We build survey equipment to order, each machine for a single customer: a port, a navy or a survey contractor.
They ask for an untethered, battery-driven underwater vehicle that surveys the seabed by itself from a small ship, with a stand for work ashore.

1. Volume: three a year.
2. Work to 600 m in sea water. Site staff must be able to retrim it for fresh water.
3. Run seven hours at 3 knots on one charge with all sensors on. The ship's charger suits a 48 V battery and gives 25 A.
4. Off its stand: at most 5.2 m long, 2.2 m wide and 1.2 m high, and 1,700 kg in air.
5. The crane sling has four M20 hoist rings of 2.3 t; allow for 2 g. The vehicle is also towed by the bow with 5,000 N, the line up to 30 degrees to either side.
6. Carry an imaging sonar and a bottom profiler, both looking down (each 300 x 220 x 170 mm, up to 26 kg); two side-scan arrays, 42 mm thick and 575 mm long; and a Doppler log with a 180 mm flange, held rigidly to the inertial unit.
7. Hold depth and heading, and turn on the spot with no way on. No blade may strike the ship's side or the seabed.
8. On a leak alarm, power loss, computer failure or excess depth, stop and come up unaided. Whatever brings it up must not set off on deck, on the hook or in the top 2 m of water.
9. Afloat, the aerial must stand 0.35 m above the deck.
10. Batteries and vehicle electronics must come out with hand tools, while the survey sensors stay in place.
11. The stand leaves 1 m free under the hull.
12. The maker has milling, short-bed turning, grinding, sawing, plate and sheet work, bar bending, and welding. Its suppliers cover castings, forgings, extrusions, rubber and plastic mouldings, vacuum forming, printed parts, springs, gears, circuit boards and coatings.

## Design

## What 600 m and seven hours ask for

Sea pressure is 1,025 x 9.81 x 600 = 6.0 MPa. At 3 knots (1.54 m/s), a hull of 0.66 m² frontal area with an assumed drag coefficient of 0.3 resists with about 240 N. That is 370 W, or 740 W from the battery at 50% efficiency. With some 230 W for sensors and computers, seven hours take 6.8 kWh.

Eight 12 V, 95 Ah blocks in two 48 V banks hold 9.1 kWh and weigh 216 kg.

## A flat hull that floods

| Choice | Taken | Alternative | Why it loses |
|---|---|---|---|
| Hull | Flat, flooded, with five small vessels | One round pressure hull | For the same 1.44 m³ in 4.4 m it is 0.65 m across, and needs a 34 mm wall for the same buckling margin. The sonars still hang outside |
| Lift | Syntactic foam | More pressure tube | A metre of our tube lifts 75 kg and weighs 39 kg. Replacing the foam's 540 kg takes 15 m more |
| Steering | Two propellers | One propeller and a rudder | The rudder needs flow, so it cannot turn a stopped vehicle on the spot |
| Battery | Lead-acid | Lithium | It saves mass that the limit does not require, and low weight steadies the hull |
| Elevator drive | Lever and link | Actuator at the hinge | The transom is 48 mm high in the middle, the actuator 120 mm across |

The hull is 1.1 m wide and 0.6 m high. Two battery tubes lie low on either side of the control tube; the payload tube lies forward. Five cross frames on a keel carry them. Both large sonars bolt to the foremost frame, over windows in the skin. The Doppler log and the inertial unit share one cap, so nothing between them can shift.

## Keeping 6 MPa out

The four large tubes are 306 mm outside with a 16 mm wall. Mean hoop stress is 6.0 x 153 / 16 = 57 MPa. Beside the M6 threads, at the tapered mouth, 7.5 mm of wall is left and it reaches 122 MPa, against 276 MPa yield for 6061-T6. A long tube buckles at E/(4(1-ν²)) x (t/r)³ = 26 MPa.

The caps are 45 mm thick through flange and spigot. As a simply supported plate, a solid cap sees 1.24 x 6.0 x (139.5/45)² = 71 MPa, and about twice that at a port's edge. Each has two O-rings of 5 mm cord. The lathe cannot take these tubes, so their seats are ground 0.45 mm into the bore.

## Floating within one per cent

The vehicle weighs an estimated 1,464 kg and displaces 1,440 L, or 1,476 kg of sea water: 12 kg of spare lift. Of that volume, 843 L is foam of 385 kg/m³, rated for 1,000 m.

Eight steel trim plates, 5 kg each in water, slide 35 mm each way to set pitch. Without them the vehicle also floats in fresh water.

With so little spare lift the deck lies awash, so the aerial is the lid of a mast 0.43 m high.

## Thrust and foils

Each propeller is 337 mm across and runs in a 360 mm ring, with about 7 mm at the tips. Cruising takes about 340 W at each shaft; at some 425 rpm that is 7.6 N m. The frameless motor gives 13 N m at up to 750 rpm and drives the 20 mm shaft directly, without a gearbox. Two 6004 bearings carry the shaft aft and a 6002 forward. Oil at 0.3 bar above the sea keeps water from passing the lip seal.

| Foil | Worst flow load | Torque needed | Available |
|---|---|---|---|
| Bow plane, 20 degrees | 0.168 m² x 1.2 kPa = 200 N, 62 mm behind the stock | 12 N m | 40 N m |
| Elevator, 25 degrees, in the propeller stream | 500 N, 24 mm behind the stock | 12 N m | 40 N m |

All three use the same actuator: a 0.75 N m motor, a 100 to 1 strain wave reducer and an encoder on the output. The stocks lie near the quarter chord, which keeps these torques small. The elevator's lever and horn are both 60 mm long, so it copies the actuator's angle. At full travel the link carries 12 / (0.06 x cos 25°) = 220 N.

## Hook and tow line

The centre of mass lies near x = 330, about a third of the way from the aft rings to the fore ones. If two rings on a diagonal carry everything at 2 g, the aft one takes 2/3 x 28.7 = 19.1 kN upright. It lies a third of their 1.16 m spacing, 0.39 m, from under the hook; with the hook at least 1.5 m above the deck, its leg leans 14 degrees and pulls 19.7 kN. The rings are rated 22.6 kN. They screw into steel inserts in bosses welded into the frames.

The frames hold water back between them: with a closed underside the bays and the nose would keep some 370 L, a quarter more to lift. Counted from the stern, the first, second and fourth bays therefore have two drain holes of 100 mm each, and the nose has four. The third bay empties round the Doppler log, and the stern through three holes of 110 mm. Vents of 36 mm in deck and nose let the air in. Raised at 2 m a minute, the hull takes 18 s to leave the water. The stern, the fullest part with some 300 L, then gives up 17 L/s, for which its holes need a head of about 50 mm; the other parts need less. Some 80 kg of water is still aboard as the keel clears. Even if the aft ring took all of it at 2 g, another 1.6 kN, its leg would pull 21.4 kN.

The bow eye is 20 mm rod. The tow's 2,500 N sideways, 86 mm ahead of the stem, gives 137 MPa in its two legs, plus 7 MPa of pull. Yield is about 205 MPa. Gussets spread the side load, and the worst M6 screw behind them sees 3.3 kN.

## Pieces for three vehicles a year

No piece justifies a hard mould. Laminated skins would suit, but lay-up is not among the maker's trades.

| Pieces | Material | Process | What it asks of the shape |
|---|---|---|---|
| Frames, keel, ribs, stern and nose frames | Aluminium 6061-T6 | Laser-cut, welded | Flat plates; holes drilled after welding |
| Mid-body skins, guard rings, trays | Aluminium 5052-H32 | Laser-cut, rolled or folded | Curved one way only |
| Nose, stern shells | ASA | Vacuum formed | Stern split at mid-height, with 1.1 degrees of draft |
| Plane and elevator halves | ASA | Milled from plate | A flat glued face |
| Pressure tubes; caps | Aluminium 6061-T6 | Sawn and ground; milled | Stock tube size; ports square to the face |
| Thruster and actuator housings | Aluminium 6061-T6 | Turned | Bores stepped from both ends |
| Shafts; bow eye; lever and link | Stainless 316 | Turned; bent; laser-cut | Steps falling from one collar |
| Blades, plane tips, cleats | PA12 | Sintered | Free curves, no tool |
| Floats | Syntactic foam | Sawn | Straight faces |
| Drop weight, trim plates, stand base | Steel S235 | Cut from plate | Flat |

ASA grows about 2 mm per metre in 30 K more than the frame does. Each stern shell is therefore screwed fast near x = -820 only, and elsewhere slides 1.5 mm each way under flanged bushes.

Motors, reducers, bearings, seals, sonars, drives, batteries and connectors are bought.

## Leads and the way up

Moulded wet cables run from the caps through ways in the frames, cut large enough for the plugs. Each thruster has a 40 A fuse, 10 mm² feeds and a 16 mm cable.

A 26 kg drop weight hangs from a permanent magnet of 1,600 N, three times its pull at 2 g. A release coil cancels the magnet on leak, low voltage, watchdog or a 63 bar depth switch. An emergency battery feeds the coil if the converter fails. An arming plug and a pressure switch, which closes at 3 m, lie in series with it.

Lead-acid cells give off hydrogen. Each battery tube has a catalyst, a monitor that stops the charge, a relief valve and a nitrogen coupling. The emergency battery shares the control tube with relays. A lead-acid pack would need a catalyst and a monitor there too, and the tray's floor has no room for them. The pack is therefore lithium iron phosphate, 25.6 V and 6 Ah, which gives off no hydrogen in normal charging. A cell that fails can still vent, so the pack has a protection circuit and a fuse, and the tube a relief valve.

## Building and opening it

The welded frame goes on the stand first. Release, navigation vessel, plane actuators and sonars follow, then tubes and loaded trays, stern, nose, floats, skins, guards, propellers and foils. The after trim plates come last, through a hatch in the lower stern shell.

For service the upper stern shell and its floats come off first, then the rest of the stern as a unit on eight M10 bolts. Battery and control trays then draw out aft on their caps, while the tubes stay on their keepers. Each battery tray brings 108 kg of blocks out over a metre above the floor, too much to hold by hand. Two bought lifting tables on castors therefore go with the stand, each for 500 kg, with a roller top 1.7 m long that rises to 1.15 m. One takes the stern, under 200 kg, on padded bearers. The other takes a tray, with a sawn chock under its cap and one under each shoe that leaves the tube. Both are rolled up for service only, since the metre under the hull stays free. They are not in the model yet.

## Against the brief

- **Three a year:** met; no piece needs a hard mould.
- **Depth 600 m:** met by calculation; every vessel to be pressure tested.
- **Fresh water:** reached by calculation. It takes 36 kg of lift, and three trim plates out fore and three aft give back 30 kg, which leaves 6 kg of the 12 kg spare. As the mass is estimated, this is to be proved afloat.
- **Seven hours at 3 knots:** to be tested; the sum uses 75% of nominal capacity, and what the blocks give at 10 A in cold water is still to be worked out.
- **48 V, 25 A charging:** met, at 12.5 A a bank through 15 A fuses, if the banks share evenly; that is to be measured.
- **Size:** met, 4.60 x 1.93 x 1.05 m against 5.2 x 2.2 x 1.2 m.
- **Mass:** met, 1,464 kg estimated against 1,700 kg.
- **Lifting:** not yet shown. With the hook at least 1.5 m above the deck and the hull raised out of calm water at no more than 2 m a minute, a leg pulls 21.4 kN of the ring's 22.6 kN, but on estimated mass and water. The vehicle is to be weighed, the welded bosses are to be proof loaded, and the draining is to be timed in harbour. A swell can overload the rings, which stays open.
- **Towing:** met by calculation, 144 MPa in the eye; its welds are to be proof loaded.
- **Sensors:** met for room and mounting. The skin laps about 20 mm over the edges of the two large sonars, so their beams are to be tested.
- **Depth and heading, turning on the spot:** to be tested. With no way on, the foils cannot hold down the 12 kg of lift, so the vehicle rises as it turns. The buyer is to be asked whether depth must hold then too; that would take a vertical thruster.
- **Guarded blades:** met, 337 mm propellers inside 360 mm rings.
- **Coming up on a fault:** missed with a battery tube or the control tube full, either of which takes in more than the 36 kg of lift after the drop; otherwise to be tested.
- **No drop on deck or in the top 2 m:** met going down, 3 m. Coming up, the pressure switch must open again above 0.2 bar, which is still to be specified.
- **Aerial:** met, 0.43 m.
- **Service:** met for batteries and vehicle electronics, with the two lifting tables. The sonar electronics need the nose and its frame off, and that frame's bolts lie inside the mid body.
- **Stand:** met, 1.08 m between its base and the lowest point of the hull.

Weak spots:

- A battery tube that floods completely takes in over 40 L, more than the drop weight frees. The control tube, 51 L inside with some 10 L of gear, takes in as much. The leak probes must act early. The drop weight must grow until the vehicle rises with one tube full; its mass has to be worked out, and it costs foam and a stronger magnet.
- Spare lift is only 0.8%, so every change of payload means new trim.
- In a swell the ship's heave can pluck the hull out faster than it drains. With all 670 L still aboard, an aft leg would pull some 29 kN at 2 g, over the ring's 22.6 kN. The drains must grow to suit the ship's heave, which the buyer has still to give, unless he agrees to lifts in calm water only.
- Wave slap of about 23 kPa on a bow plane brings its 32 mm shaft to yield. The slap at launch and recovery has to be worked out, and the shaft thickened if it comes near that.
- The forward trim plates are reached only with the nose off.

The heavier drop weight is still to be drawn into the model below, and holds up its release.

design.py (build123d, millimetres) builds the pieces and their assembly, and ends with product, the parts list, where each made piece names the folder of its shop programs. Its other words: bodies: what moves as one, the first standing still; joins: how the copies of a body hold; joints: a tree, each at 0 in the pose drawn; loops: pins that close a linkage; couples: gears, screws, belts and cables; cables: drawn only; order: each copy with the way it comes from, and how far; show: about six seconds of the product at work; yearly: how many are made in a year; spec: the ratings, loads, sizes and flows of such a product; drives: what moves each axis; balances: it walks, flies, swims or balances. Part 1 of 5:

FILE: design.py
"""Hull pieces are drawn from the hull's datum: X forward, Y to port, Z up from half height. SHIP sets the hull on the stand.
Thrusters, actuators, vessels and foils have frames of their own. BORES holds the jig-drilled holes of each piece."""
import math
from bisect import bisect
from collections import defaultdict
from functools import cache
from typing import NamedTuple

from build123d import *


# ---------------------------------------------------------------- sizes
SHEET, LIGHT, PLATE, HEAVY = 3.04, 6.35, 12.7, 19.05  # stock aluminium
SEAM = 0.5  # between two covers

# Stand
FOOT_D, FOOT_H, FOOT_X, FOOT_Y = 60, 50, 775, 495
BASE_L, BASE_W, BASE_T = 1660, 1080, 31.75
POST_D, POST_L, POST_X = 70, 1080, (-460, 340)
SADDLE_L, SADDLE_W, SADDLE_PITCH = 70, 180, 130  # under the keel

# Mid body
HALF_W, HALF_H, SHOULDER_R = 550, 300, 120
SKIN = LIGHT
IN_Y, IN_Z = HALF_W - SKIN, HALF_H - SKIN
MID_AFT, MID_FORE = -495, 1550
DECK_SEAM_Y, DECK_GAP = 287, 3
STRIP_LOW, STRIP_HIGH = 91, 113
ROOT_AFT, ROOT_LOW = 885, -55
ROW_X = [-430 + 215 * k for k in range(10)]
UPPER_ROW_Z, LOWER_ROW_Z, CHIN_SCREW_Z = 137, 67, -68
EXTRA_ROW_X = (712, 1030)  # two more screws in the upper row
INNER_SCREW_Y, OUTER_SCREW_Y, STROBE_SCREW_Y, BEAM_SCREW_X = 200, 405, 85, -248
DECK_VENTS, DECK_VENT_D = ((-367, 37), (195, 0), (750, 0), (1305, 0)), 36  # one to a bay: they let air in as it drains
PORT_X, PORT_DIP, PORT_D = 350, 25, 20  # flood port in the bilge
DRAIN_X, DRAIN_Y, DRAIN_D = (-254, 195, 1155), 235, 100  # they empty the bays under the crane; the third bay drains round the Doppler log
SCAN_FORE, SCAN_ROOF, SCAN_WALL, SCAN_TURN = 235, -160, 478, 60  # recess of the side-scan array
ARRAY_D, ARRAY_AFT, ARRAY_FORE, ARRAY_Y, ARRAY_Z, BOOT_L = 42, -465, 110, 525, -203, 90
AXIS_Z = FOOT_H + BASE_T + POST_L + PLATE + HALF_H
SHIP = Pos(0, 0, AXIS_Z) * Rot(0, 0, -90)

# Nose: control points of its plan and side lines
NOSE_TIP, CAP_X = 2304, 2245
NOSE_PLAN = ((MID_FORE, HALF_W), (1900, 542), (NOSE_TIP, 262), (NOSE_TIP, 100))
NOSE_SIDE = ((MID_FORE, HALF_H), (2030, 290), (NOSE_TIP, 205), (NOSE_TIP, 0))
NOSE_FADE = 140  # the shoulders tighten where the nose is lower than this
NOSE_DRAIN_X, NOSE_DRAIN_Y = 1660, (200, 380)  # on either side of the stringers, each with a vent above it
NOSE_SCREW_X, CHEEK_SCREW, BROW_SCREW = (1775, 2015), (1575, -7), (1580, 388)
BARREL_CLEAT_SPOTS = ((2232, 64, 0), (2232, 39, 0), (2232, 0, -100), (2206, 0, -130))  # x, angle round the shoulder, run down the side
CAP_CLEAT_SPOTS = ((2258, 36, 0), (2258, -45, 0))
PROBE_X, PROBE_HOLE, CARRIER_X, CARRIER_Y, CARRIER_T = 1770, 48, (1730, 1842), 100, 12
PAD_H, PAD_W, PAD_T, EYE_Z = 150, 56, 11, -12
EYE_ROD, EYE_R, EYE_TIP, EYE_ROOT = 20, 26, 2400, 2220

# Stern: control points of half width, shoulder radius, and half heights of booms and tunnel
STERN_END, BOOM_Y, BOOM_R = -1735, 370, 84
STERN_PLAN = ((MID_AFT, 551), (-950, 551), (-1350, 525), (STERN_END, BOOM_Y + BOOM_R))
STERN_CORNER = ((MID_AFT, SHOULDER_R), (-1100, SHOULDER_R), (-1450, 118), (STERN_END, BOOM_R - 6))
STERN_LOBE = ((MID_AFT, HALF_H), (-920, 290), (-1320, 208), (STERN_END, BOOM_R))
STERN_CENTRE = ((MID_AFT, HALF_H), (-920, 290), (-1320, 160), (STERN_END, 24))
STERN_BLEND, STERN_DRAFT = 180, 1.1
TRANSOM_AFT = STERN_END - PLATE
FIN_FORE, FIN_AFT, FIN_TOP = -620, -1957, 318
UPPER_RIB_Z, UPPER_RIB_SCREWS = 135, (-535, -690)
LOWER_RIB_Z, LOWER_RIB_SCREWS = -65, (-530, -640, -750)
BILGE_RIB_Z, BILGE_RIB_SCREWS = -150, (-770,)
SHELF_Z, BOOM_PLATE_SCREWS, KNEE_SCREW = 15, (-870, -1040, -1220), -1470
KNEE_LUG_X, KNEE_LUG_Z, KNEE_LUG_L = -1455, -20, 34  # the lower shell's last side screw
STERN_TOP_SCREWS = {1: (-560, -850, -1150, -1450), -1: (-560, -850, -1450)}
# ASA outgrows the frame by 2 mm a metre in 30 K. Each stern shell is screwed fast within SHELL_ANCHOR only, and slides under bushes elsewhere
SHELL_ANCHOR, SHELL_SEAMS, SHELL_HOLE = (-900, -740), (1, 2.5), 13  # the seams lie fore and aft
SHELL_BUSH_D, SHELL_BUSH_L, SHELL_BUSH_RIM, SHELL_BUSH_FLANGE = 10, 8.9, 2, 20
HATCH_X, HATCH_L, HATCH_W, HATCH_R, HATCH_GAP, HATCH_ROLL, HATCH_SCREWS = -1125, 300, 344, 20, 2, 4400, (-1230, -1020)  # under the trim plates
HAND_HOLE_X, HAND_HOLE_D = -590, 110  # behind the battery caps, to reach their purge couplings; with a third between them they also flood and drain the stern

# Deck fittings
MAST_X, MAST_D, MAST_WALL, MAST_FOOT, MAST_TOP, MAST_HOLE = 419.5, 60, 5, 170, 665, 76
HEAD_D, HEAD_H, HEAD_BORE, KNOB_Z, KNOB_D = 64, 52, 36, 25, 44  # the knob is the main switch
AERIAL_H, AERIAL_FOOT, AERIAL_PCD = 17, 8, 50  # the aerial is the lid of the mast's head
HORN_Z, HORN_SEAT, HORN_L, HORN_DIP = 32, 29, 110, 8  # the probe on the mast
MODEM_AT, DECK_SOCKET_AT, STROBE_AT, BEACON_AT = (-420, -165), (-363, 241), (1500, 0), (1747, 187)
STUD_D, STUD_L = 20, 22

# Bow planes and elevator: one foil section, as fractions of the chord, above a land at each edge
FOIL = ((0, 0), (0.1, 0.1), (0.55, 0.07), (1, 0))
FOIL_LAND = 3  # the edges are left blunt for the mill
PLANE_X, PLANE_Z, PLANE_ROOT_Y, PLANE_SPAN, PLANE_RANGE = 1270, -25, 553.5, 390, 20
PLANE_ROOT, PLANE_TIP = (260, 600), (-66, 260)  # leading edge ahead of the stock, and chord
SOCKET_W, SOCKET_L = 45, 170
HINGE_X, ELEVATOR_EDGE, ELEVATOR_RANGE = -2078, (40, 160), 25
STOCK_D, SPAR_D, SPAR_X, HORN_T, ARM = 20, 7.94, -60, PLATE, 60
LEVER_T, LINK_T, LINK_W, PIN_D = 15.88, 7.94, 24, 10
TAIL_FORE, TAIL_AFT, TAIL_HIGH, TAIL_LOW, TAIL_T = -2036, -2198, 182, 166, 15
RING_D, RING_T, RING_FORE, RING_L, STRUT_T = 360, 4.76, -1940, 75, 9.53
BLADES, PROPELLER_PITCH, PROPELLER_ANGLE = 4, 290, 68
BLADE = ((33.3, 46, 17), (60, 56, 11), (100, 62, 8), (140, 52, 5), (168, 26, 3))  # radius, chord, thickness
SHANK_D, SHANK_FLOOR, SHANK_PIN_R = 20, 15, 24

# Frame
FRAME_X = (-488, -39, 410, 1071, 1520)  # aft faces
FRAME_MID = [x + HEAVY / 2 for x in FRAME_X]
FRAME_AFT, FRAME_FORE = FRAME_X[0], FRAME_X[-1] + HEAVY
KEEL_W, KEEL_T = 320, 15.88
KEEL_TOP = KEEL_T - HALF_H
BEAM_T, BEAM_LOW, BEAM_HIGH = 12, 38, 158
DECK_BEAM_Y, DECK_BEAM_W, DECK_BEAM_T = 325, 100, 6
WAY_Y, WAY_Z, SCAN_WAY, GROMMET_Y, WAY_SLOT, WAY_D = 160, 18, (500, ARRAY_Z), ARRAY_Y - 5, (66, 38), 34  # cable ways, which pass the plugs
PLUG_WAY = 26  # passes a signal plug of 20
STRINGER_Y, BOOM_PLATE_X, KNEE_X, FIN_PLATE_X = 158, (-1250, -800), -1440, (-1250, -720)
NOSE_STRINGER_Y, BULKHEAD_X, BULKHEAD_H, NOSE_SHELF_X, STEM_T = 290, 2060, 390, 1720, PLATE
SOCKET_D, SOCKET_WALL = 81, 10
LIFTING_FRAMES, LIFTING_Y, BOSS_D, BOSS_FOOT = (2, 4), 160, 50, 214
LIFTING_THREAD, LIFTING_INSERT, BLANK_L = 20, (26, 27, 1.5), 20  # M20 hoist rings; the insert's diameter, length and pitch
STERN_FOOT_Z, STERN_FOOT_H, STERN_BOLT_Y, STERN_DOWEL_Y, DOWEL_D, DOWEL_L, DOWEL_OUT = 259, 42, 32, 56, 10, 28, 11  # bolts and dowel from the stringer's middle
GUSSET_W, GUSSET_TIP, TONGUE_END = 115, NOSE_TIP - 22, NOSE_TIP + PAD_T - 1
TRIM_L, TRIM_W, TRIM_SLIDE, TRIM_SCREW_Y, TRIM_WASHER = 240, 250, 35, 90, 3
# With these plates it lies level, with its centre of mass 55 below its centre of buoyancy; each plate weighs 5 kg in water, and without them it floats in fresh water.
TRIM = {"Nose shelf": (1880, 3, 55), "Fin plate": (HATCH_X, 5, 80)}  # x, number of plates, length of their screws
TRIM_RELIEF_D, TRIM_RELIEF_DEPTH = 16, 15  # room in the floats for the tips of these screws
WEIGHT_X, WEIGHT_L, WEIGHT_W, WEIGHT_T, WEIGHT_SINK, HANDLE_AT = 565, 150, 220, 101.6, 15.5, (50, 80)
MAGNET_D, MAGNET_H, MAGNET_SCREW_X, ARMATURE_D, ARMATURE_STOCK, ARMATURE_T = 105, 56, 22, 112, 15.88, 15.5
BRIDGE_L, BRIDGE_T, BRIDGE_R = 110, 4.76, 7.5
SAFETY_BAR_L, SAFETY_BAR_W, SAFETY_SCREW_Y, SAFETY_KEY_HOLE = 300, 40, 136, 20
SONAR_L, SONAR_W, SONAR_H, SONAR_Y, SONAR_WAY = 300, 220, 170, 305, (245, -205)
HEAD_UNIT_Y, HEAD_UNIT_Z = 81, -80  # the obstacle sonar looks through the plain wall of the nose cap, between bow pad and cleat

# Pressure vessels for 600 m
TUBE_D, TUBE_WALL, TUBE_Y, TUBE_Z = 306, 16, 320, -115
BATTERY_TUBE_L, CONTROL_TUBE_L, PAYLOAD_TUBE_L = 1630, 928, 473
NAV_X, NAV_D, NAV_WALL, NAV_TUBE_L, NAV_POST_L, NAV_EAR_R, DOPPLER_HOLE = 815, 225, 13, 190, 67, 145, 250
FLOAT_LOW, FLOAT_HIGH, FLOAT_Y, FLOAT_SEAT = TUBE_Z + TUBE_D / 2 + 0.3, IN_Z - DECK_BEAM_T - 0.3, 300, 106  # the floats lie on the vessels
CAP_T, SPIGOT_L, SPIGOT_PLAY, SPIGOT_LEAD = 18, 27, 0.2, 2
CAP_SCREW_L = CAP_T + SPIGOT_L  # threaded to the head: they bite before the first O-ring does and draw the cap in, and they jack it right out
# The tubes are cold-drawn cylinder tube, whose bore is H11 (0.16 on the radius, ovality included), so a seat cut 0.45 into it cleans up all round
SEAT_STOCK, SEAT_L, SEAT_RUN_OUT = 0.45, 36, 6
SEAT_LEAD, SEAT_LEAD_ANGLE = 2, 30  # on the radius: the lead-in's mouth is 1 wider than the rings on their spigot
CORD, GLAND_DEPTH, GLAND_W, GLAND_Z = 5, 4, 6.7, (-9.5, -19.5)  # the standard gland for this cord: 20% squeeze, 73% fill
EAR_D, EAR_FILLET = 24, 12
KEEPER_ANGLES, KEEPER_W, KEEPER_ENDS, KEEPER_HOLES, NOTCH_D = (35, 145, 215, 325), 22, (151.5, 175), (146.5, 172), 24  # ends and holes from the tube's axis
SIGNAL, POWER = (11.11, 1.27, 12.7), (25.4, 1.814, 19)  # 7/16-20 UNF and 1-14 UNS ports: diameter, pitch, length of the stud
CONNECTOR_L = 55
DOCK_Z, DOCK_W, DOCK_H, DOCK_FLANGE, DOCK_BOSS, DOCK_HOOD = -4, 78, 22, 4, 10, 12  # the blind-mate connector between a tray and its far cap
DOCK_SOCKET_Y, DOCK_PLUG_Y, DOCK_SOCKET_L, DOCK_NOSE, DOCK_PIN = 45, 62, 29, (58, 14), (34, 5)  # the guide pins' place and diameter
TRAY_FLOOR, TRAY_W, TRAY_LIP, TRAY_END_W, TRAY_END_H, DISC_T = -96, 178, 35, 160, 56, 15
TRAY_SCREW_Y, TRAY_SCREW_Z, TRAY_LOW_SCREW_Z = 50, -62, -84  # the low screws take the batteries' thrust
BATTERY_L, BATTERY_W, BATTERY_H, BATTERY_PAD = 353, 175, 190, (5, 160, 60)
BATTERY_X = [300 + (BATTERY_L + BATTERY_PAD[0]) * k for k in range(4)]
STOP_X = (BATTERY_X[0] - BATTERY_L / 2 - BATTERY_PAD[0] - PLATE, BATTERY_X[-1] + BATTERY_L / 2 + BATTERY_PAD[0])  # aft faces
STOP_W, STOP_H, STOP_SCREW_Z = TRAY_W - 0.1, 63, (-86, -70)
DISC_R = TUBE_D / 2 - TUBE_WALL - 1  # slides in the tube
LEAK_D, LEAK_L, LEAK_WAY_Y, LEAK_WAY_D, LIMBER = 18, 35, 24, 10, (30, 14)  # the probes hang under the trays, 3 above the tube's bottom
LEAK_PAD, LEAK_PAD_AT = (30, 18, 3), (0, -74)
SHOE_X, SHOE_W, SHOE_SCREW_Y = [(aft + fore) / 2 for aft, fore in zip(BATTERY_X, BATTERY_X[1:])], 160, 40
ECCENTRIC_D, ECCENTRIC_THROW, ECCENTRIC_ANGLE = 40, 3, 35  # the vessels lie on them
BOARD_T, BOARD_R, SPACER_L, MAIN_BOARD, ENCODER_BOARD = 1.6, 3, 10, (120, 100), (36, 24)
MAIN_BOARD_HOLES = [(x * (MAIN_BOARD[0] / 2 - 6), y * (MAIN_BOARD[1] / 2 - 6)) for x in (-1, 1) for y in (-1, 1)]
ENCODER_HOLES = [(-13.5, 0), (13.5, 0)]

# Thruster, with z aft
THRUSTER_D, THRUSTER_FORE, THRUSTER_AFT, THRUSTER_PCD, FLANGE_Z = 110, -76, 124, 132, -60
COLLAR_D, COLLAR_Z = 154, (FLANGE_Z + 4, FLANGE_Z + 22)
COLLAR_CONE, COLLAR_END_D, COLLAR_NECK, STRUT_ROOT_END = (-30, 62), 112, 106, 44  # the collar is a long sleeve, which bears on the housing at two diameters
FRONT_CAP_T, POWER_PORT_R, SMALL_PORT_R, LEAD_WAY_D = 26, 30, 31, 15
STATOR_D, STATOR_BORE, STATOR_Z, ROTOR_BORE = 90, 56, (-38, 62), 30
FRONT_BEARING_Z, MAIN_BEARING_Z, SEAL_CAP_END, SLEEVE_D = -73, (92, 104), 140, 25
MAIN_SEAT, FRONT_SEAT, END_PLAY = 42.01, 32.01, 0.1  # H7: the outer rings slide in
WAVE_WASHER = (26.4, 31.6, 0.4, 1.6)  # bore, outside, sheet and working height; it is 3 high when free, and preloads the floating front bearing
SEAL_W, SEAL_SEAT, THRUSTER_SEAL, OUTPUT_SEAL = 7, 7.3, (SLEEVE_D, 35), (35, 47)  # DIN 3760
SEAL_SHOULDER = SEAL_CAP_END - 4  # the oil presses the seal against it
SHAFT_D, HUB_D, HUB_Z, KEY_W, KEY_L, KEY_DEPTH = 20, 66, (143, 197), 6, 32, 3.5
HUB_MID, FRONT_JOURNAL, MAIN_JOURNAL = sum(HUB_Z) / 2, 15.01, SHAFT_D + 0.01  # journals ground to k5

# Foil actuator, with z toward the output from the reducer's seat
ACTUATOR_D, ACTUATOR_NECK, ACTUATOR_REAR, ACTUATOR_RIM, ACTUATOR_FACE = 120, 96, -94, 43, 59
ACTUATOR_PCD, NOSE_D, NOSE_END, OUTPUT_D, OUTPUT_END = 76, 54, 71, 32, 214
OUTPUT_BUSH = (OUTPUT_SEAL[0], 39, 26, 47, 2)  # bore, outside, length, flange and its thickness
OUTPUT_JOURNAL, OUTPUT_SPIGOT, OUTPUT_CONE = OUTPUT_SEAL[0] - 0.04, OUTPUT_D - 0.04, (NOSE_END + 3, NOSE_END + 9)  # the seal's lip clears the cross holes and rides up the cone
CROSS_HOLES, OUTPUT_SEAL_Z = (OUTPUT_END - 15, OUTPUT_END - 75), ACTUATOR_RIM - 12 + SEAL_SEAT
SERVO_Z, REDUCER_IN, REDUCER_OUT, REAR_FLOOR, MAGNET_Z = -46, -31.5, 19, -82, -68
ENCODER_ROD_D, ENCODER_ROD_END = 10, REDUCER_OUT + 15
ELEVATOR_DRIVE_X, RATIO = -1345, 100
LEVER_Y = -STRINGER_Y - PLATE / 2 + CROSS_HOLES[0] - ACTUATOR_FACE

# Metric screws: pitch, clearance hole, cap head, key
METRIC = {3: (0.5, 3.4, 5.5, 2.5), 4: (0.7, 4.5, 7, 3), 5: (0.8, 5.5, 8.5, 4), 6: (1, 6.6, 10, 5), 8: (1.25, 9, 13, 6),
          10: (1.5, 11, 16, 8), 12: (1.75, 13.5, 18, 10), 16: (2, 17.5, 24, 14), 20: (2.5, 22, 30, 17)}

# ---------------------------------------------------------------- places, holes and screws
UP, DOWN, FORE, AFT, PORT, STARBOARD = (Vector(v) for v in ((0, 0, 1), (0, 0, -1), (1, 0, 0), (-1, 0, 0), (0, 1, 0), (0, -1, 0)))
HERE, SIDES = Location(), (-1, 1)  # starboard, port
RISING, HANGING = (Align.CENTER, Align.CENTER, Align.MIN), (Align.CENTER, Align.CENTER, Align.MAX)
CUT = Mode.SUBTRACT


def seat(at, way=UP, x=None):
    """A place whose Z points out of the work."""
    return Location(Plane(origin=at, x_dir=x, z_dir=way))


def way_of(place):
    return Plane(place).z_dir


def across(place):
    """The same place on the other side of the hull."""
    (x, y, z), (u, v, w) = place.position, way_of(place)
    return seat((x, -y, z), (u, -v, w))


def rolled_over(z):
    """Carries a starboard piece to port by half a turn about the fore-and-aft line at height z."""
    return Pos(0, 0, 2 * z) * Rot(180, 0, 0)


def bolt_circle(pcd, count, z, way=UP, start=0):
    return [Rot(0, 0, start + 360 * k / count) * seat((pcd / 2, 0, z), way) for k in range(count)]


def radial(r, z, angles):
    return [Rot(0, 0, angle) * seat((r, 0, z), FORE) for angle in angles]


class Bore(NamedTuple):
    """A drilled hole. thread: depth of the full thread; sink: diameter of a countersink; end: "point", "flat", "reamed" or "bored"."""
    seat: Location
    d: float
    depth: float
    thread: float = 0
    pitch: float = 0
    sink: float = 0
    end: str = "point"

    @property
    def core(self):
        """The drill that goes before tap or reamer."""
        if self.end == "reamed":
            return self.d - (0.5 if self.d > 13 else 0.2)
        return round(self.d - self.pitch + 1e-6, 1) if self.thread else self.d


def tapped(place, d, length, pitch=None, depth=None):
    """A blind thread for a screw that enters by length."""
    pitch = pitch or METRIC[d][0]
    thread = math.ceil(length + 1.5 * pitch)
    return Bore(place, d, depth or thread + math.ceil(2 * pitch), thread, pitch)


def tapped_through(place, d, wall, pitch=None):
    return tapped(place, d, wall + (pitch or METRIC[d][0]), pitch)


@cache
def cutter(*sizes):
    """What drill, tap and countersink take out."""
    bore = Bore(HERE, *sizes)
    r, core = bore.d / 2, bore.core / 2
    mouth = [(0, 1), (bore.sink / 2 + 1, 1), (r, r - bore.sink / 2)] if bore.sink else [(0, 1), (r, 1)]
    thread = [(r, -bore.thread), (core, -bore.thread)] if bore.thread else [(r, -bore.depth)] if core < r else []
    with BuildPart() as tool:
        with BuildSketch(Plane.XZ):
            Polygon(*mouth, *thread, (core, -bore.depth), (0, -bore.depth - (0 if bore.end in ("flat", "bored") else 0.6 * core)), align=None)
        revolve(axis=Axis.Z)
    return tool.part


def drill(bores):
    """Drills the piece that is being built."""
    kinds = defaultdict(list)
    for place, *sizes in bores:
        kinds[tuple(sizes)].append(place)
    for sizes, places in kinds.items():
        with Locations(*places):
            add(cutter(*sizes), mode=CUT)


class Screws(NamedTuple):
    piece: str
    length: float
    seats: list


BORES, FASTENERS = defaultdict(list), {}
SCREW_KINDS = {"Cap": ("ISO4762", "stainless steel"), "Flush": ("ISO10642", "stainless steel"), "Hull": ("ISO10642", "#d9bc08 paint"),
               "Dark": ("ISO10642", "blackened steel"), "Hex": ("ISO4017", "stainless steel")}
HEX_HEADS = {5: (8, 3.5), 6: (10, 4)}  # across the flats, and height
# Pieces that are drawn for the starboard side, and mirrored or carried over for the port side
SIDED = {"Side beam", "Deck beam", "Strip", "Plane bracket", "Scan recess", "Root plate", "Shoulder", "Belly", "Upper rib", "Lower rib", "Bilge rib", "Cheek rib", "Brow lug",
         "Upper foot", "Lower foot", "Stem gusset", "Stern stringer", "Boom plate", "Boom knee", "Nose stringer", "Cleat", "Upper boom float", "Lower boom float", "Fin float", "Cheek float"}


def screws(kind, d, length, seats, through, into=None, wall=None, sunk=0, recess=None, pair=False):
    """Screws whose heads bear at seats. They pass the pieces of through, {piece: thickness}, and hold in into, which is tapped blind or
    through its wall. sunk: the heads lie so far down in a counterbore. pair: the port side has them too. Enters all their holes in BORES."""
    piece, flush = f"{kind} screw M{d}x{length}", SCREW_KINDS[kind][0] == "ISO10642"
    FASTENERS[piece] = (kind, d, length)
    twins = [across(place) for place in seats] if pair else []
    at = lambda name, depth: [place * Pos(0, 0, -depth) for place in seats + (twins if name not in SIDED else [])]
    grip = 0
    for name, thickness in through.items():
        if sunk and not grip:
            BORES[name] += [Bore(place, recess or METRIC[d][2] + 1, sunk, end="flat") for place in at(name, -sunk)]
        BORES[name] += [Bore(place, METRIC[d][1], thickness + 1, sink=2.24 * d if flush and not grip else 0) for place in at(name, grip)]
        grip += thickness
    if into:
        BORES[into] += [tapped_through(place, d, wall) if wall else tapped(place, d, length - grip) for place in at(into, grip)]
    return Screws(piece, length, seats + twins)


def bores_of(piece):
    """The holes of a piece; a port piece has its starboard twin's, mirrored."""
    side, _, rest = piece.partition(" ")
    if side in ("Starboard", "Port") and rest.capitalize() in SIDED:
        return [bore._replace(seat=across(bore.seat)) if side == "Port" else bore for bore in BORES[rest.capitalize()]]
    return BORES[piece]


# ---------------------------------------------------------------- the hull's lines
def bezier(points, t):
    n = len(points) - 1
    return tuple(sum(math.comb(n, k) * t ** k * (1 - t) ** (n - k) * p[axis] for k, p in enumerate(points)) for axis in (0, 1))


@cache
def offsets(points):
    return tuple(sorted(bezier(points, k / 400) for k in range(401)))


@cache
def batten(spots, inset=0):
    """A line of the hull as a function of x, moved inward by inset. It runs on straight beyond its ends."""
    xs, values = [], []
    for k, (x, value) in enumerate(spots):
        (x0, v0), (x1, v1) = spots[max(k - 1, 0)], spots[min(k + 1, len(spots) - 1)]
        slope = math.atan2(v1 - v0, x1 - x0)
        xs.append(x + inset * math.sin(slope))
        values.append(value - inset * math.cos(slope))

    def at(x):
        k = min(max(bisect(xs, x), 1), len(xs) - 1)
        return values[k - 1] + (values[k] - values[k - 1]) * (x - xs[k - 1]) / (xs[k] - xs[k - 1])
    return at


def line(points, x, inset=0):
    return batten(offsets(points), inset)(x)


def spread(start, end, count):
    return [start + (end - start) * k / (count - 1) for k in range(count)]


@cache
def nose_diagonal():
    """How far the nose's shoulder stands out at 45 degrees."""
    corner = lambda b: SHOULDER_R * math.tanh(b / NOSE_FADE) / math.tanh(HALF_H / NOSE_FADE)
    return tuple((x, (line(NOSE_PLAN, x) + b - 2 * corner(b)) / math.sqrt(2) + corner(b)) for x, b in offsets(NOSE_SIDE))


def nose_section(x, inset=0):
    """Half width, half height and shoulder radius."""
    a, b = line(NOSE_PLAN, x, inset), line(NOSE_SIDE, x, inset)
    r = ((a + b) / math.sqrt(2) - batten(nose_diagonal(), inset)(x)) / (math.sqrt(2) - 1)
    return a, b, min(max(r, 0.6 * min(b, 60)), 0.92 * b)


def nose_top(x, y, inset=0):
    a, b, r = nose_section(x, inset)
    return b - r + math.sqrt(r * r - max(abs(y) - a + r, 0) ** 2)


def nose_body(start, end=None, inset=0):
    """All that lies within the nose from start to end, or to its tip."""
    tip = NOSE_TIP - inset
    first, last = (math.sqrt(tip - x) for x in (start, end or tip - 0.2))
    with BuildPart() as body:
        for x in (tip - root * root for root in spread(first, last, 12)):
            a, b, r = nose_section(x, inset)
            with BuildSketch(Plane.YZ.offset(x)):
                RectangleRounded(2 * a, 2 * b, r)
        loft()
    return body.part


def nose_seat(x, y, up=1, depth=0.1):
    """On the flat of the nose's top or bottom."""
    slope = nose_top(x + 0.5, y) - nose_top(x - 0.5, y)
    return seat((x, y, up * nose_top(x, y)), (-slope, 0, up)) * Pos(0, 0, -depth)


def shoulder_seat(x, turn, run):
    """On the nose's starboard shoulder, turn degrees above the level, or run further down its side."""
    def spot(x, turn):
        a, b, r = nose_section(x)
        return Vector(x, r - a - r * math.cos(math.radians(turn)), math.copysign(b - r, turn) + r * math.sin(math.radians(turn)))
    if run:
        return seat(spot(x, 0) + UP * run, (line(NOSE_PLAN, x - 0.5) - line(NOSE_PLAN, x + 0.5), -1, 0)) * Pos(0, 0, -0.2)
    return seat(spot(x, turn), (spot(x + 0.5, turn) - spot(x - 0.5, turn)).cross(spot(x, turn + 1) - spot(x, turn - 1))) * Pos(0, 0, -0.3)


def stern_rim(x, up, inset=0):
    """The upper or lower half of the stern's section, from port to starboard: side, shoulder, blend into the tunnel, and its flat."""
    a, r = line(STERN_PLAN, x, inset), line(STERN_CORNER, x) - inset
    lobe, centre = line(STERN_LOBE, x, inset), line(STERN_CENTRE, x, inset)
    lean = math.radians(STERN_DRAFT)
    crown = a - (lobe - r) * math.tan(lean) - r / math.cos(lean)
    third, shift = STERN_BLEND / 3, 0.75 * inset * math.tan(math.atan2(lobe - centre, STERN_BLEND / 3) / 2)
    edges = []
    for side in SIDES:
        at = lambda y, h: Vector(x, side * y, up * h)
        arc = [at(crown + r * math.cos(t), lobe - r + r * math.sin(t)) for t in (lean, math.pi / 4, math.pi / 2)]
        blend = [arc[2], at(crown - third + shift, lobe), at(crown - 2 * third + shift, centre), at(crown - STERN_BLEND, centre)]
        edges += [Edge.make_line(at(a, 0), arc[0]), Edge.make_three_point_arc(*arc), Edge.make_bezier(*blend)]
    return [*edges, Edge.make_line(blend[3], at(STERN_BLEND - crown, centre))]


def stern_section(x, up, outer, inner=None):
    """The wall between two insets or, without inner, all that lies within."""
    level = lambda side, inset: (x, side * line(STERN_PLAN, x, inset), 0)
    if inner is None:
        return Wire([*stern_rim(x, up, outer), Edge.make_line(level(-1, outer), level(1, outer))])
    lands = [Edge.make_line(level(side, outer), level(side, inner)) for side in SIDES]
    return Wire([*stern_rim(x, up, outer), *stern_rim(x, up, inner), *lands])


def stern_side(x, z, inset=0):
    return line(STERN_PLAN, x, inset) - abs(z) * math.tan(math.radians(STERN_DRAFT))


def stern_top(x, up=1, inset=0):
    return up * line(STERN_CENTRE, x, inset)


def stern_side_seats(xs, z):
    return [seat((x, -stern_side(x, z), z), (stern_side(x - 0.5, z) - stern_side(x + 0.5, z), -1, 0)) * Pos(0, 0, -0.15) for x in xs]


def stern_top_seats(xs, up):
    slope = lambda x: up * (stern_top(x + 0.5, up) - stern_top(x - 0.5, up))
    return [seat((x, -STRINGER_Y, stern_top(x, up)), (-slope(x), 0, up)) * Pos(0, 0, -0.1) for x in xs]


def bilge(turn, r=SHOULDER_R):
    """y and z on the starboard bilge, turn degrees below the level."""
    return SHOULDER_R - HALF_W - r * math.cos(math.radians(turn)), SHOULDER_R - HALF_H - r * math.sin(math.radians(turn))


# ---------------------------------------------------------------- turned outlines
class Turning(NamedTuple):
    """Outside and inside as (diameter, z) with z rising, grooves as (root diameter, z, width), a thread as (d, z from, z to)."""
    outside: list
    inside: list = ()
    grooves: tuple = ()
    thread: tuple = ()


def steps(z, *rows):
    """An outline from z on. Each row is a diameter, or the two of a cone, and the z at which it ends."""
    points = []
    for *diameters, end in rows:
        points += [(diameters[0], z), (diameters[-1], end)]
        z = end
    return [point for k, point in enumerate(points) if not k or point != points[k - 1]]


def chamfered(points, hand, size=0.6):
    """The outline with a lead-in on every outer corner; hand is 1 outside and -1 in a bore."""
    rim = [(points[0][0] - 20 * hand, points[0][1]), *points, (points[-1][0] - 20 * hand, points[-1][1])]
    result = []
    for (d0, z0), (d, z), (d1, z1) in zip(rim, rim[1:], rim[2:]):
        if d and z0 == z and hand * (d - d0) > 3 * size and d1 == d:
            result += [(d - 2 * size * hand, z), (d, z + size)]
        elif d and z1 == z and hand * (d - d1) > 3 * size and d0 == d:
            result += [(d, z - size), (d - 2 * size * hand, z)]
        else:
            result.append((d, z))
    return result


BEARING_END, FRONT_CAP_FACE = MAIN_BEARING_Z[1] + 12, THRUSTER_FORE - FRONT_CAP_T
TURNINGS = {
    "Thruster housing": Turning(
        steps(THRUSTER_FORE, (THRUSTER_D - 0.1, FLANGE_Z), (2 * BOOM_R, COLLAR_Z[0]), (COLLAR_D - 0.1, COLLAR_Z[1]), (COLLAR_NECK - 0.1, COLLAR_CONE[1]),
              (COLLAR_NECK - 0.1, 78, THRUSTER_AFT)),
        steps(THRUSTER_FORE, (STATOR_D + 0.05, STATOR_Z[1]), (STATOR_D - 3.5, 79), (36, MAIN_BEARING_Z[0]), (MAIN_SEAT, THRUSTER_AFT - 3.3), (46, THRUSTER_AFT))),
    "Thruster front cap": Turning(
        steps(FRONT_CAP_FACE, (THRUSTER_D - 0.5, THRUSTER_FORE), (STATOR_D - 0.05, FRONT_BEARING_Z + 9)),
        steps(FRONT_CAP_FACE, (0, FRONT_BEARING_Z - 4), (26, FRONT_BEARING_Z - WAVE_WASHER[-1]), (FRONT_SEAT, FRONT_BEARING_Z + 9)),
        ((STATOR_D - 4, THRUSTER_FORE + 4, 3.15),)),
    "Seal cap": Turning(
        steps(BEARING_END + END_PLAY, (41.9, THRUSTER_AFT), (78, 70, SEAL_CAP_END)),
        steps(BEARING_END + END_PLAY, (36, SEAL_SHOULDER - SEAL_SEAT - 1.5), (36, THRUSTER_SEAL[1], SEAL_SHOULDER - SEAL_SEAT), (THRUSTER_SEAL[1], SEAL_SHOULDER), (28, SEAL_CAP_END))),
    "Propeller shaft": Turning(
        steps(FRONT_BEARING_Z, (FRONT_JOURNAL, FRONT_BEARING_Z + 9), (20, STATOR_Z[0] - 4), (ROTOR_BORE - 0.04, STATOR_Z[1] + 2), (36, STATOR_Z[1] + 6), (26, MAIN_BEARING_Z[0]),
              (MAIN_JOURNAL, BEARING_END), (MAIN_JOURNAL, SHAFT_D - 0.04, BEARING_END + 2), (SHAFT_D - 0.04, HUB_Z[1] - 2), (16, HUB_Z[1] + 24)),
        grooves=((13, HUB_Z[1] - 2, 4),), thread=(16, HUB_Z[1] + 2, HUB_Z[1] + 24)),
    "Seal sleeve": Turning(steps(BEARING_END, (SLEEVE_D, HUB_Z[0])), steps(BEARING_END, (SHAFT_D + 0.05, HUB_Z[0]))),
    "Propeller hub": Turning(steps(HUB_Z[0], (HUB_D, HUB_Z[1])), steps(HUB_Z[0], (SHAFT_D, HUB_Z[1]))),
    "Guard collar": Turning(
        steps(COLLAR_Z[0], (2 * BOOM_R, COLLAR_CONE[0]), (2 * BOOM_R, COLLAR_END_D, COLLAR_CONE[1])),
        steps(COLLAR_Z[0], (COLLAR_D + 0.1, COLLAR_Z[1] + 0.5), (COLLAR_NECK + 0.1, COLLAR_CONE[1]))),
    "Shell bush": Turning(steps(-SHELL_BUSH_L, (SHELL_BUSH_D, -SHELL_BUSH_RIM), (SHELL_BUSH_FLANGE, 0))),
    "Actuator housing": Turning(
        steps(ACTUATOR_REAR, (ACTUATOR_NECK, -14), (ACTUATOR_D, ACTUATOR_RIM)), steps(ACTUATOR_REAR, (70.05, SERVO_Z), (67, -27), (74.03, 0), (100, ACTUATOR_RIM))),
    "Output cap": Turning(
        steps(ACTUATOR_RIM - 12, (99.92, ACTUATOR_RIM), (ACTUATOR_D, ACTUATOR_FACE), (NOSE_D - 0.1, NOSE_END)),
        steps(ACTUATOR_RIM - 12, (OUTPUT_SEAL[1], OUTPUT_SEAL_Z), (OUTPUT_BUSH[1], NOSE_END)), ((96, ACTUATOR_RIM - 7.5, 3.15),)),
    "Rear cap": Turning(steps(ACTUATOR_REAR - 16, (ACTUATOR_NECK, ACTUATOR_REAR), (69.95, REAR_FLOOR)), grooves=((66, ACTUATOR_REAR + 4, 3.15),)),
    "Output shaft": Turning(
        steps(REDUCER_OUT - 1.8, (30.97, REDUCER_OUT), (62, REDUCER_OUT + 7), (OUTPUT_JOURNAL, OUTPUT_CONE[0]), (OUTPUT_JOURNAL, OUTPUT_SPIGOT, OUTPUT_CONE[1]),
              (OUTPUT_SPIGOT, OUTPUT_END)),
        steps(REDUCER_OUT - 1.8, (27, REDUCER_OUT + 2), (ENCODER_ROD_D + 0.1, ENCODER_ROD_END), (0, OUTPUT_END))),
    "Rotor hub": Turning(
        steps(SERVO_Z - 12, (39.96, SERVO_Z + 2), (44, REDUCER_IN + 2.5)), steps(SERVO_Z - 12, (34.5, REDUCER_IN - 6), (21, REDUCER_IN), (34.03, REDUCER_IN + 2.5))),
    "Mast head": Turning(steps(-20, (MAST_D - 2 * MAST_WALL - 0.3, 0), (HEAD_D, HEAD_H)), steps(-20, (HEAD_BORE, HEAD_H))),
}

# ---------------------------------------------------------------- where the units sit
THRUSTER_AT = {side: seat((TRANSOM_AFT + FLANGE_Z, side * BOOM_Y, 0), AFT, DOWN) for side in SIDES}
PLANE_DRIVE_AT = {side: seat((PLANE_X, side * (IN_Y - PLATE - ACTUATOR_FACE), PLANE_Z), PORT * side, UP) for side in SIDES}
ELEVATOR_DRIVE_AT = seat((ELEVATOR_DRIVE_X, -STRINGER_Y - PLATE / 2 - ACTUATOR_FACE, 0), PORT, UP)
PLANE_AT = {side: Pos(PLANE_X, side * PLANE_ROOT_Y, PLANE_Z) for side in SIDES}
ELEVATOR_AT = Pos(HINGE_X, 0, 0)
BATTERY_AT = {side: Pos(FRAME_AFT, side * TUBE_Y, TUBE_Z) for side in SIDES}  # a vessel's X runs into its tube
CONTROL_AT, PAYLOAD_AT = Pos(FRAME_AFT, 0, TUBE_Z), Pos(FRAME_FORE, 0, TUBE_Z) * Rot(0, 0, 180)
NAV_AT = Pos(NAV_X, 0, KEEL_TOP + NAV_POST_L + CAP_T) * Rot(0, -90, 0)
NEAR_CAP, TUBE_AT = seat((0, 0, 0), AFT, STARBOARD), Rot(0, 90, 0)  # a tube is drawn along its Z
HORN_AT = Pos(0, 0, HORN_Z) * Rot(0, HORN_DIP, 0) * seat((HORN_SEAT, 0, 0), FORE)
HEAD_AT = Pos(MAST_X, 0, MAST_TOP)
KNOB_AT = seat((0, -HEAD_D / 2, KNOB_Z), STARBOARD)
FLOOD_PORT_AT = seat((PORT_X, *bilge(PORT_DIP)), Vector(0, *bilge(PORT_DIP)) - Vector(0, *bilge(0, 0)))
PROBE_AT, BEACON_SEAT = nose_seat(PROBE_X, 0, depth=0), nose_seat(*BEACON_AT, depth=-0.1)
SHELF_TOP, SHELF_UNDER = SHELF_Z + PLATE / 2, SHELF_Z - PLATE / 2
WEIGHT_AT = Pos(WEIGHT_X, 0, -HALF_H)
BRIDGE_UNDER = WEIGHT_T - HALF_H + ARMATURE_T + MAGNET_H
HATCH_AT = seat((HATCH_X, 0, stern_top(HATCH_X, -1)), way_of(stern_top_seats([HATCH_X], -1)[0]), PORT)
KEEPERS_AT = [NEAR_CAP * Rot(0, 0, angle) for angle in KEEPER_ANGLES]
SOCKET_DEPTH = IN_Y - PLATE - ACTUATOR_FACE + OUTPUT_END - PLANE_ROOT_Y  # how far the shaft enters a bow plane
SOCKET_SCREW_Y = [SOCKET_DEPTH - OUTPUT_END + z for z in CROSS_HOLES]
TAIL_Y = BOOM_Y + PLATE / 2  # inner face of a tail plate
TAIL_BUSH = (STOCK_D, 23, 16.5, 30, 1.5)  # bore, outside, length, flange and its thickness
ELEVATOR_TIP_Y = TAIL_Y - TAIL_BUSH[-1] - 1
LINK_L = ELEVATOR_DRIVE_X - HINGE_X


def far_cap(tube_length):
    return seat((tube_length, 0, 0), FORE, PORT)


def tray_end(tube_length):
    return tube_length - SPIGOT_L - DISC_T - 5


class Cap(NamedTuple):
    """An end cap: the tube that it shuts, its screws, its ports as (x, y, fitting), its ears as (radius, angles), and its anode's place."""
    d: float
    wall: float
    screw: int
    count: int
    ports: tuple
    ears: tuple = ()
    anode: tuple = ()
    notched: bool = False
    dock: bool = False

    @property
    def seat_r(self):
        """Radius of the ground seat in the tube's end."""
        return self.d / 2 - self.wall + SEAT_STOCK


SMALL, LARGE, VENT = "Signal connector", "Power connector", "Vent plug"
CAPS = {
    "Battery cap": Cap(TUBE_D, TUBE_WALL, 6, 12, ((0, 0, LARGE), (0, 100, "Relief valve"), (-108, -40, "Purge coupling")), anode=(0, -65), notched=True),
    "Control cap": Cap(TUBE_D, TUBE_WALL, 6, 12, ((90, -10, LARGE), (-90, -10, LARGE), (78, 48, LARGE), (-78, 48, LARGE), (-30, 92, LARGE), (30, 92, SMALL),
                                                  (25, 20, SMALL), (-25, 20, "Depth sensor"), (0, -22, "Pressure switch"), (0, 55, "Depth switch")),
                       anode=(0, -80), notched=True),
    "Control front cap": Cap(TUBE_D, TUBE_WALL, 6, 12, ((-78, 50, SMALL), (78, 50, SMALL), (-25, 80, SMALL), (25, 80, SMALL), (-28, 20, SMALL), (28, 20, SMALL),
                                                        (-35, -60, VENT), (35, -60, "Relief valve")), dock=True),
    "Payload cap": Cap(TUBE_D, TUBE_WALL, 6, 12, ((-95, -15, SMALL), (95, -15, SMALL), (-35, -15, SMALL), (35, -15, SMALL), (70, 55, SMALL), (0, 90, SMALL)),
                       anode=(0, -80), notched=True),
    "Battery rear cap": Cap(TUBE_D, TUBE_WALL, 6, 12, ((0, 70, VENT),)),
    "Payload rear cap": Cap(TUBE_D, TUBE_WALL, 6, 12, ((-55, 60, SMALL), (55, 60, VENT)), dock=True),
    "Navigation base": Cap(NAV_D, NAV_WALL, 5, 8, (), (NAV_EAR_R, (45, 135, 225, 315))),
    "Navigation lid": Cap(NAV_D, NAV_WALL, 5, 8, ((0, 45, "Angled connector"), (0, -45, VENT)), anode=(-55, 0)),
}
TUBES = {"Battery tube": (BATTERY_TUBE_L, "Battery cap", "Battery rear cap"), "Control tube": (CONTROL_TUBE_L, "Control cap", "Control front cap"),
         "Payload tube": (PAYLOAD_TUBE_L, "Payload cap", "Payload rear cap"), "Navigation tube": (NAV_TUBE_L, "Navigation base", "Navigation lid")}
TRAYS = {"Battery tray": BATTERY_TUBE_L, "Control tray": CONTROL_TUBE_L, "Payload tray": PAYLOAD_TUBE_L}
UNITS = {  # bought electronics: length, width, height, grams, name
    "Fuse holder": (50, 60, 40, 150, "ignition-protected bolt-down fuse holder with fuse 58 V 60 A"),
    "Catalyst": (50, 50, 60, 200, "hydrogen catalyst cartridge"),
    "Battery monitor": (50, 50, 40, 120, "battery room monitor 48 V 0.3 W with temperature probe; its sealed contact opens at 1% hydrogen, 0.1 bar or 45 C"),
    "Blower": (40, 120, 60, 250, "cross-flow blower 24 V 3 W"),
    "Main contactor": (80, 66, 75, 700, "sealed two-pole DC contactor 48 V 2 x 100 A with remote switch input and low-voltage cut-out at 42 V"),
    "Contactor": (80, 66, 75, 450, "sealed DC contactor 48 V 150 A with mirror contact, coil 18 to 32 V"),
    "Precharge unit": (70, 40, 40, 150, "precharge unit 48 V: relay 18 to 32 V, resistor 10 ohm 50 W, 5 A fuse, and a contact that closes within 3 V of the supply"),
    "Fuse block": (56, 166, 45, 550, "fuse block 58 V with minus bar and ten separate ways: 2 x 40 A, 2 x 15 A, 4 x 10 A, 2 x 2 A"),
    "Branch fuses": (62, 58, 40, 120, "fuse block 32 V with minus bar and six ways: 10 A, 5 x 3 A"),
    "Charge isolator": (50, 58, 40, 220, "charge isolator 60 V with two blocking outputs of 15 A, switched by an enable loop"),
    "Standby charger": (90, 30, 50, 200, "lithium iron phosphate charger, 48 V in, 27.3 V 1 A out; it stops under 46 V in"),
    "Converter": (90, 45, 70, 600, "DC-DC converter 48 V to 24 V 15 A, adjustable to 28 V"),
    "Thruster drive": (150, 62, 76, 1100, "brushless servo drive 48 V 40 A, 60 A peak, with safe torque off input"),
    "Foil drive": (110, 28, 76, 350, "brushless servo drive 48 V 10 A, 20 A peak, with safe torque off input"),
    "Vehicle computer": (120, 150, 105, 2800, "PC/104 computer 24 V 30 W with serial ports and Ethernet switch"),
    "Emergency battery": (70, 150, 95, 1500, "lithium iron phosphate battery pack 25.6 V 6 Ah with protection circuit and 5 A fuse"),
    "Sonar computer": (130, 160, 120, 3800, "sonar computer and recorder 24 V 60 W"),
    "Sonar transceiver": (120, 160, 120, 3600, "side-scan and profiler transceiver 24 V 70 W"),
}
RACKS = {  # what stands on each tray: unit, x, y
    "Battery tray": [("Fuse holder", 78, -55), ("Battery monitor", 78, 3), ("Catalyst", 78, 58)],
    "Control tray": [("Main contactor", 95, -42), ("Contactor", 95, 42), ("Fuse block", 168, 0), ("Thruster drive", 276, -55), ("Thruster drive", 276, 55),
                     ("Precharge unit", 276, 0), ("Foil drive", 414, -71), ("Foil drive", 414, -41), ("Foil drive", 414, -11), ("Converter", 414, 29),
                     ("Standby charger", 414, 70), ("Charge isolator", 503, 54), ("Branch fuses", 572, 54),
                     ("Vehicle computer", 680, 0), ("Emergency battery", 790, 0), ("Blower", 850, 0)],
    "Payload tray": [("Sonar transceiver", 170, 0), ("Sonar computer", 310, 0), ("Blower", 75, 0)],
}
LEAK_X = {"Battery tray": (44, 1530), "Control tray": (44, 828), "Payload tray": (44, 405)}  # a probe at each end, for either pitch
MAIN_BOARD_AT = Pos(543, -32, TRAY_FLOOR + SPACER_L)
ENCODER_BOARD_AT = Pos(0, 0, REAR_FLOOR + SPACER_L)
THRUSTER_PORTS = [seat((x, y, FRONT_CAP_FACE), DOWN) for x, y in ((POWER_PORT_R, 0), (-SMALL_PORT_R, 0), (0, SMALL_PORT_R))]  # cable, compensator, bleed
ACTUATOR_PORTS = [seat((x, y, ACTUATOR_REAR - 16), DOWN) for x, y in ((0, 23), (0, -23), (24, 0))]


def unit_feet(unit):
    return [(side * (UNITS[unit][0] / 2 - 12), 0) for side in SIDES]


def port_bore(place, thread, wall):
    d, pitch, length = thread
    return tapped(place, d, length, pitch, depth=wall + 1)


def dock_plug_at(tube_length):
    return seat((tray_end(tube_length) - DOCK_BOSS, 0, DOCK_Z), AFT, PORT)


def ear_seats(cap, z=CAP_T, way=UP):
    radius, angles = CAPS[cap].ears
    return [Rot(0, 0, angle) * seat((radius, 0, z), way) for angle in angles]


# ---------------------------------------------------------------- screws and other holes
BASE_TOP = FOOT_H + BASE_T - AXIS_Z
BASE_AT = Pos(0, 0, FOOT_H - AXIS_Z)
POST_AT = [Pos(x, 0, BASE_TOP) for x in POST_X]
FOOT_SEATS = [seat((x * FOOT_X, y * FOOT_Y, 0), DOWN) for x in SIDES for y in SIDES]
BORES["Stand base"] += [tapped(place, 12, 16) for place in FOOT_SEATS]
BASE_SCREWS = screws("Cap", 20, 70, [seat((x, 0, 0), DOWN) for x in POST_X], {"Stand base": BASE_T})
BORES["Stand post"] += [tapped(seat((0, 0, 0), DOWN), 20, 70 - BASE_T)]
POST_SCREW = screws("Flush", 12, 40, [seat((0, 0, POST_L + PLATE))], {"Saddle": PLATE}, "Stand post")
SADDLE_SCREWS = screws("Cap", 12, 25, [seat((0, side * SADDLE_PITCH / 2, POST_L), DOWN) for side in SIDES], {"Saddle": PLATE})
BORES["Keel"] += [tapped_through(post * place * Pos(0, 0, -PLATE), 12, KEEL_T) for post in POST_AT for place in SADDLE_SCREWS.seats]

FRAMES = [f"Frame {k + 1}" for k in range(len(FRAME_X))]


def frame_screws(kind, length, y, z, piece, thickness=SKIN):
    """M6 screws through a piece into the top or bottom edge of every frame, on both sides."""
    sets = [screws(kind, 6, length, [seat((x, -y, z), UP * math.copysign(1, z))], {piece: thickness}, frame, pair=True) for frame, x in zip(FRAMES, FRAME_MID)]
    return Screws(sets[0].piece, length, [place for one in sets for place in one.seats])


def side_seats(xs, z, y=HALF_W):
    return [seat((x, -y, z), STARBOARD) for x in xs]


DECK_BEAM_SCREWS = frame_screws("Flush", 20, DECK_BEAM_Y, IN_Z, "Deck beam", DECK_BEAM_T)
DECK_SCREWS = frame_screws("Hull", 20, INNER_SCREW_Y, HALF_H, "Deck cover")
STROBE_SCREWS = screws("Hull", 6, 20, [seat((FRAME_MID[4], -STROBE_SCREW_Y, HALF_H))], {"Deck cover": SKIN}, "Frame 5", pair=True)
BORES["Deck cover"] += [Bore(seat((*at, HALF_H)), DECK_VENT_D, SKIN + 1) for at in DECK_VENTS]
# Four M20 hoist rings of 2.3 t stand on the bosses from launch to recovery, and an aft one takes up to 21.4 kN at 2 g. Ashore, plugs blank their threads
LIFTING_AT = [Pos(FRAME_MID[number - 1], side * LIFTING_Y, HALF_H) for number in LIFTING_FRAMES for side in SIDES]
BORES["Lifting boss"] += [tapped(seat((0, 0, 0)), LIFTING_INSERT[0], LIFTING_INSERT[1] + 6, LIFTING_INSERT[2])]
SHOULDER_SCREWS = [frame_screws("Hull", 20, OUTER_SCREW_Y, HALF_H, "Shoulder"),
                   screws("Hull", 6, 12, [seat((BEAM_SCREW_X, -DECK_BEAM_Y, HALF_H))], {"Shoulder": SKIN}, "Deck beam", DECK_BEAM_T, pair=True),
                   screws("Flush", 6, 16, side_seats([*ROW_X, *EXTRA_ROW_X], UPPER_ROW_Z), {"Shoulder": SKIN}, "Side beam", BEAM_T, pair=True)]
BELLY_SCREWS = [frame_screws("Hull", 20, INNER_SCREW_Y, -HALF_H, "Belly"), frame_screws("Hull", 20, OUTER_SCREW_Y + 10, -HALF_H, "Belly"),
                screws("Flush", 6, 16, side_seats(ROW_X[:7], LOWER_ROW_Z), {"Belly": SKIN}, "Side beam", BEAM_T, pair=True),
                screws("Flush", 6, 20, side_seats(FRAME_MID[4:], CHIN_SCREW_Z), {"Belly": SKIN}, "Frame 5", pair=True)]

ROOT_SCREWS = [screws("Flush", 6, 16, side_seats(ROW_X[7:], LOWER_ROW_Z, IN_Y + LIGHT), {"Root plate": LIGHT}, "Side beam", BEAM_T, pair=True),
               screws("Flush", 6, 16, side_seats((PLANE_X - 140, PLANE_X + 140), PLANE_Z, IN_Y + LIGHT), {"Root plate": LIGHT}, "Plane bracket", PLATE, pair=True)]
STRIP_Z = (STRIP_LOW + STRIP_HIGH) / 2
STRIP_SCREWS = screws("Dark", 5, 16, side_seats(spread(MID_AFT + 40, MID_FORE - 40, 5), STRIP_Z), {"Strip": SKIN}, "Side beam", BEAM_T, pair=True)
ARRAY_SCREWS = screws("Cap", 6, 16, [seat((x, -SCAN_WALL, ARRAY_Z), PORT) for x in (-400, -180, 50)], {"Scan recess": LIGHT}, pair=True)
BORES["Belly"] += [Bore(FLOOD_PORT_AT, PORT_D, SKIN + 2), *[Bore(seat((x, -DRAIN_Y, -HALF_H), DOWN), DRAIN_D, SKIN + 1, end="flat") for x in DRAIN_X]]
MAST_SCREWS = screws("Cap", 5, 16, [Pos(MAST_X, 0, 0) * place for z in (200, 260) for place in radial(SOCKET_D / 2, z, (130, 230))],
                     {"Mast socket": (SOCKET_D - MAST_D) / 2}, "Mast", MAST_WALL)
BORES["Mast head"] += [Bore(HORN_AT * Pos(0, 0, 6), 35, 6, end="flat"), tapped_through(HORN_AT, 12, 13), tapped_through(KNOB_AT, 12, 15),
                       Bore(seat((0, HEAD_D / 2, HEAD_H - 7), PORT), 4, 17)]  # vents the mast
AERIAL_SCREWS = screws("Cap", 4, 16, bolt_circle(AERIAL_PCD, 3, HEAD_H + AERIAL_FOOT, start=60), {None: AERIAL_FOOT}, "Mast head")

# Vessels
ANODE_T = 20
DOCK_SOCKET_AT = seat((0, DOCK_Z, -SPIGOT_L), DOWN, FORE)
CAP_SCREWS, CAP_ANODE_SCREWS, DOCK_SOCKET_SCREWS = {}, {}, {}
for name, cap in CAPS.items():
    pcd = cap.d - cap.wall + SEAT_LEAD
    CAP_SCREWS[name] = screws("Hex", cap.screw, CAP_SCREW_L, bolt_circle(pcd, cap.count, CAP_T, start=180 / cap.count), {name: CAP_T})
    BORES[name] += [tapped_through(place, cap.screw, CAP_T) for place in bolt_circle(pcd, 2, CAP_T, start=90)]  # two of its screws jack the cap out here
    BORES[name] += [port_bore(seat((x, y, CAP_T)), POWER if fitting == LARGE else SIGNAL, CAP_T + SPIGOT_L) for x, y, fitting in cap.ports]
    if cap.anode:  # its seat and those of the cap screws are masked and stay bare, which bonds it to the tube and both caps
        CAP_ANODE_SCREWS[name] = screws("Cap", 8, 30, [seat((*cap.anode, CAP_T + ANODE_T))], {None: ANODE_T}, name)
    if cap.dock:
        DOCK_SOCKET_SCREWS[name] = screws("Cap", 4, 12, [DOCK_SOCKET_AT * Pos(side * DOCK_SOCKET_Y, 0, DOCK_FLANGE) for side in SIDES], {None: DOCK_FLANGE}, name)
KEEPER_TUBE_SCREW, KEEPER_FRAME_SCREW = (screws("Cap", d, 30, [seat((r, 0, PLATE))], {"Keeper": PLATE}) for d, r in zip((6, 8), KEEPER_HOLES))
for name, (length, near, far) in TUBES.items():
    for cap, end in ((near, NEAR_CAP), (far, far_cap(length))):
        BORES[name] += [tapped(TUBE_AT.inverse() * end * place * Pos(0, 0, -CAP_T), CAPS[cap].screw, CAP_SCREW_L - CAP_T) for place in CAP_SCREWS[cap].seats]
    if CAPS[near].notched:
        BORES[name] += [tapped(TUBE_AT.inverse() * at * seat((KEEPER_HOLES[0], 0, 0)), 6, KEEPER_TUBE_SCREW.length - PLATE) for at in KEEPERS_AT]
for frame, vessel in (("Frame 1", BATTERY_AT[-1]), ("Frame 1", BATTERY_AT[1]), ("Frame 1", CONTROL_AT), ("Frame 5", PAYLOAD_AT)):
    BORES[frame] += [tapped_through(vessel * at * seat((KEEPER_HOLES[1], 0, 0)), 8, HEAVY) for at in KEEPERS_AT]
TRAY_SCREWS, DISC_SCREWS, RACK_SCREWS, LEAK_SCREWS = {}, {}, {}, {}
for name, length in TRAYS.items():
    rows = (TRAY_SCREW_Z, TRAY_LOW_SCREW_Z) if name == "Battery tray" else (TRAY_SCREW_Z,)
    TRAY_SCREWS[name] = screws("Cap", 8, 20, [seat((SPIGOT_L + SHEET, side * TRAY_SCREW_Y, z), FORE) for side in SIDES for z in rows], {name: SHEET})
    BORES[name.replace("tray", "cap")] += [tapped(NEAR_CAP.inverse() * place * Pos(0, 0, -SHEET), 8, 20 - SHEET) for place in TRAY_SCREWS[name].seats]
    DISC_SCREWS[name] = screws("Cap", 6, 16, [seat((tray_end(length) - SHEET, side * TRAY_SCREW_Y, TRAY_SCREW_Z), AFT) for side in SIDES], {name: SHEET})
    RACK_SCREWS[name] = screws("Cap", 4, 10, [seat((x + u, y + v, TRAY_FLOOR - SHEET), DOWN) for unit, x, y in RACKS[name] for u, v in unit_feet(unit)], {name: SHEET})
    LEAK_SCREWS[name] = screws("Flush", 4, 10, [seat((x, 0, TRAY_FLOOR)) for x in LEAK_X[name]], {name: SHEET})
    BORES[name] += [Bore(seat((LEAK_X[name][0], LEAK_WAY_Y, TRAY_FLOOR)), LEAK_WAY_D, SHEET + 1)]
BORES["Tray disc"] += [tapped_through(seat((0, side * TRAY_SCREW_Y, TRAY_SCREW_Z), AFT), 6, DISC_T) for side in SIDES]
DOCK_PLUG_SCREWS = screws("Cap", 4, 25, [seat((side * DOCK_PLUG_Y, 0, DOCK_FLANGE)) for side in SIDES], {None: DOCK_FLANGE + DOCK_BOSS})
BORES["Tray disc"] += [tapped_through(seat((0, side * DOCK_PLUG_Y, DOCK_Z), AFT), 4, DISC_T) for side in SIDES]
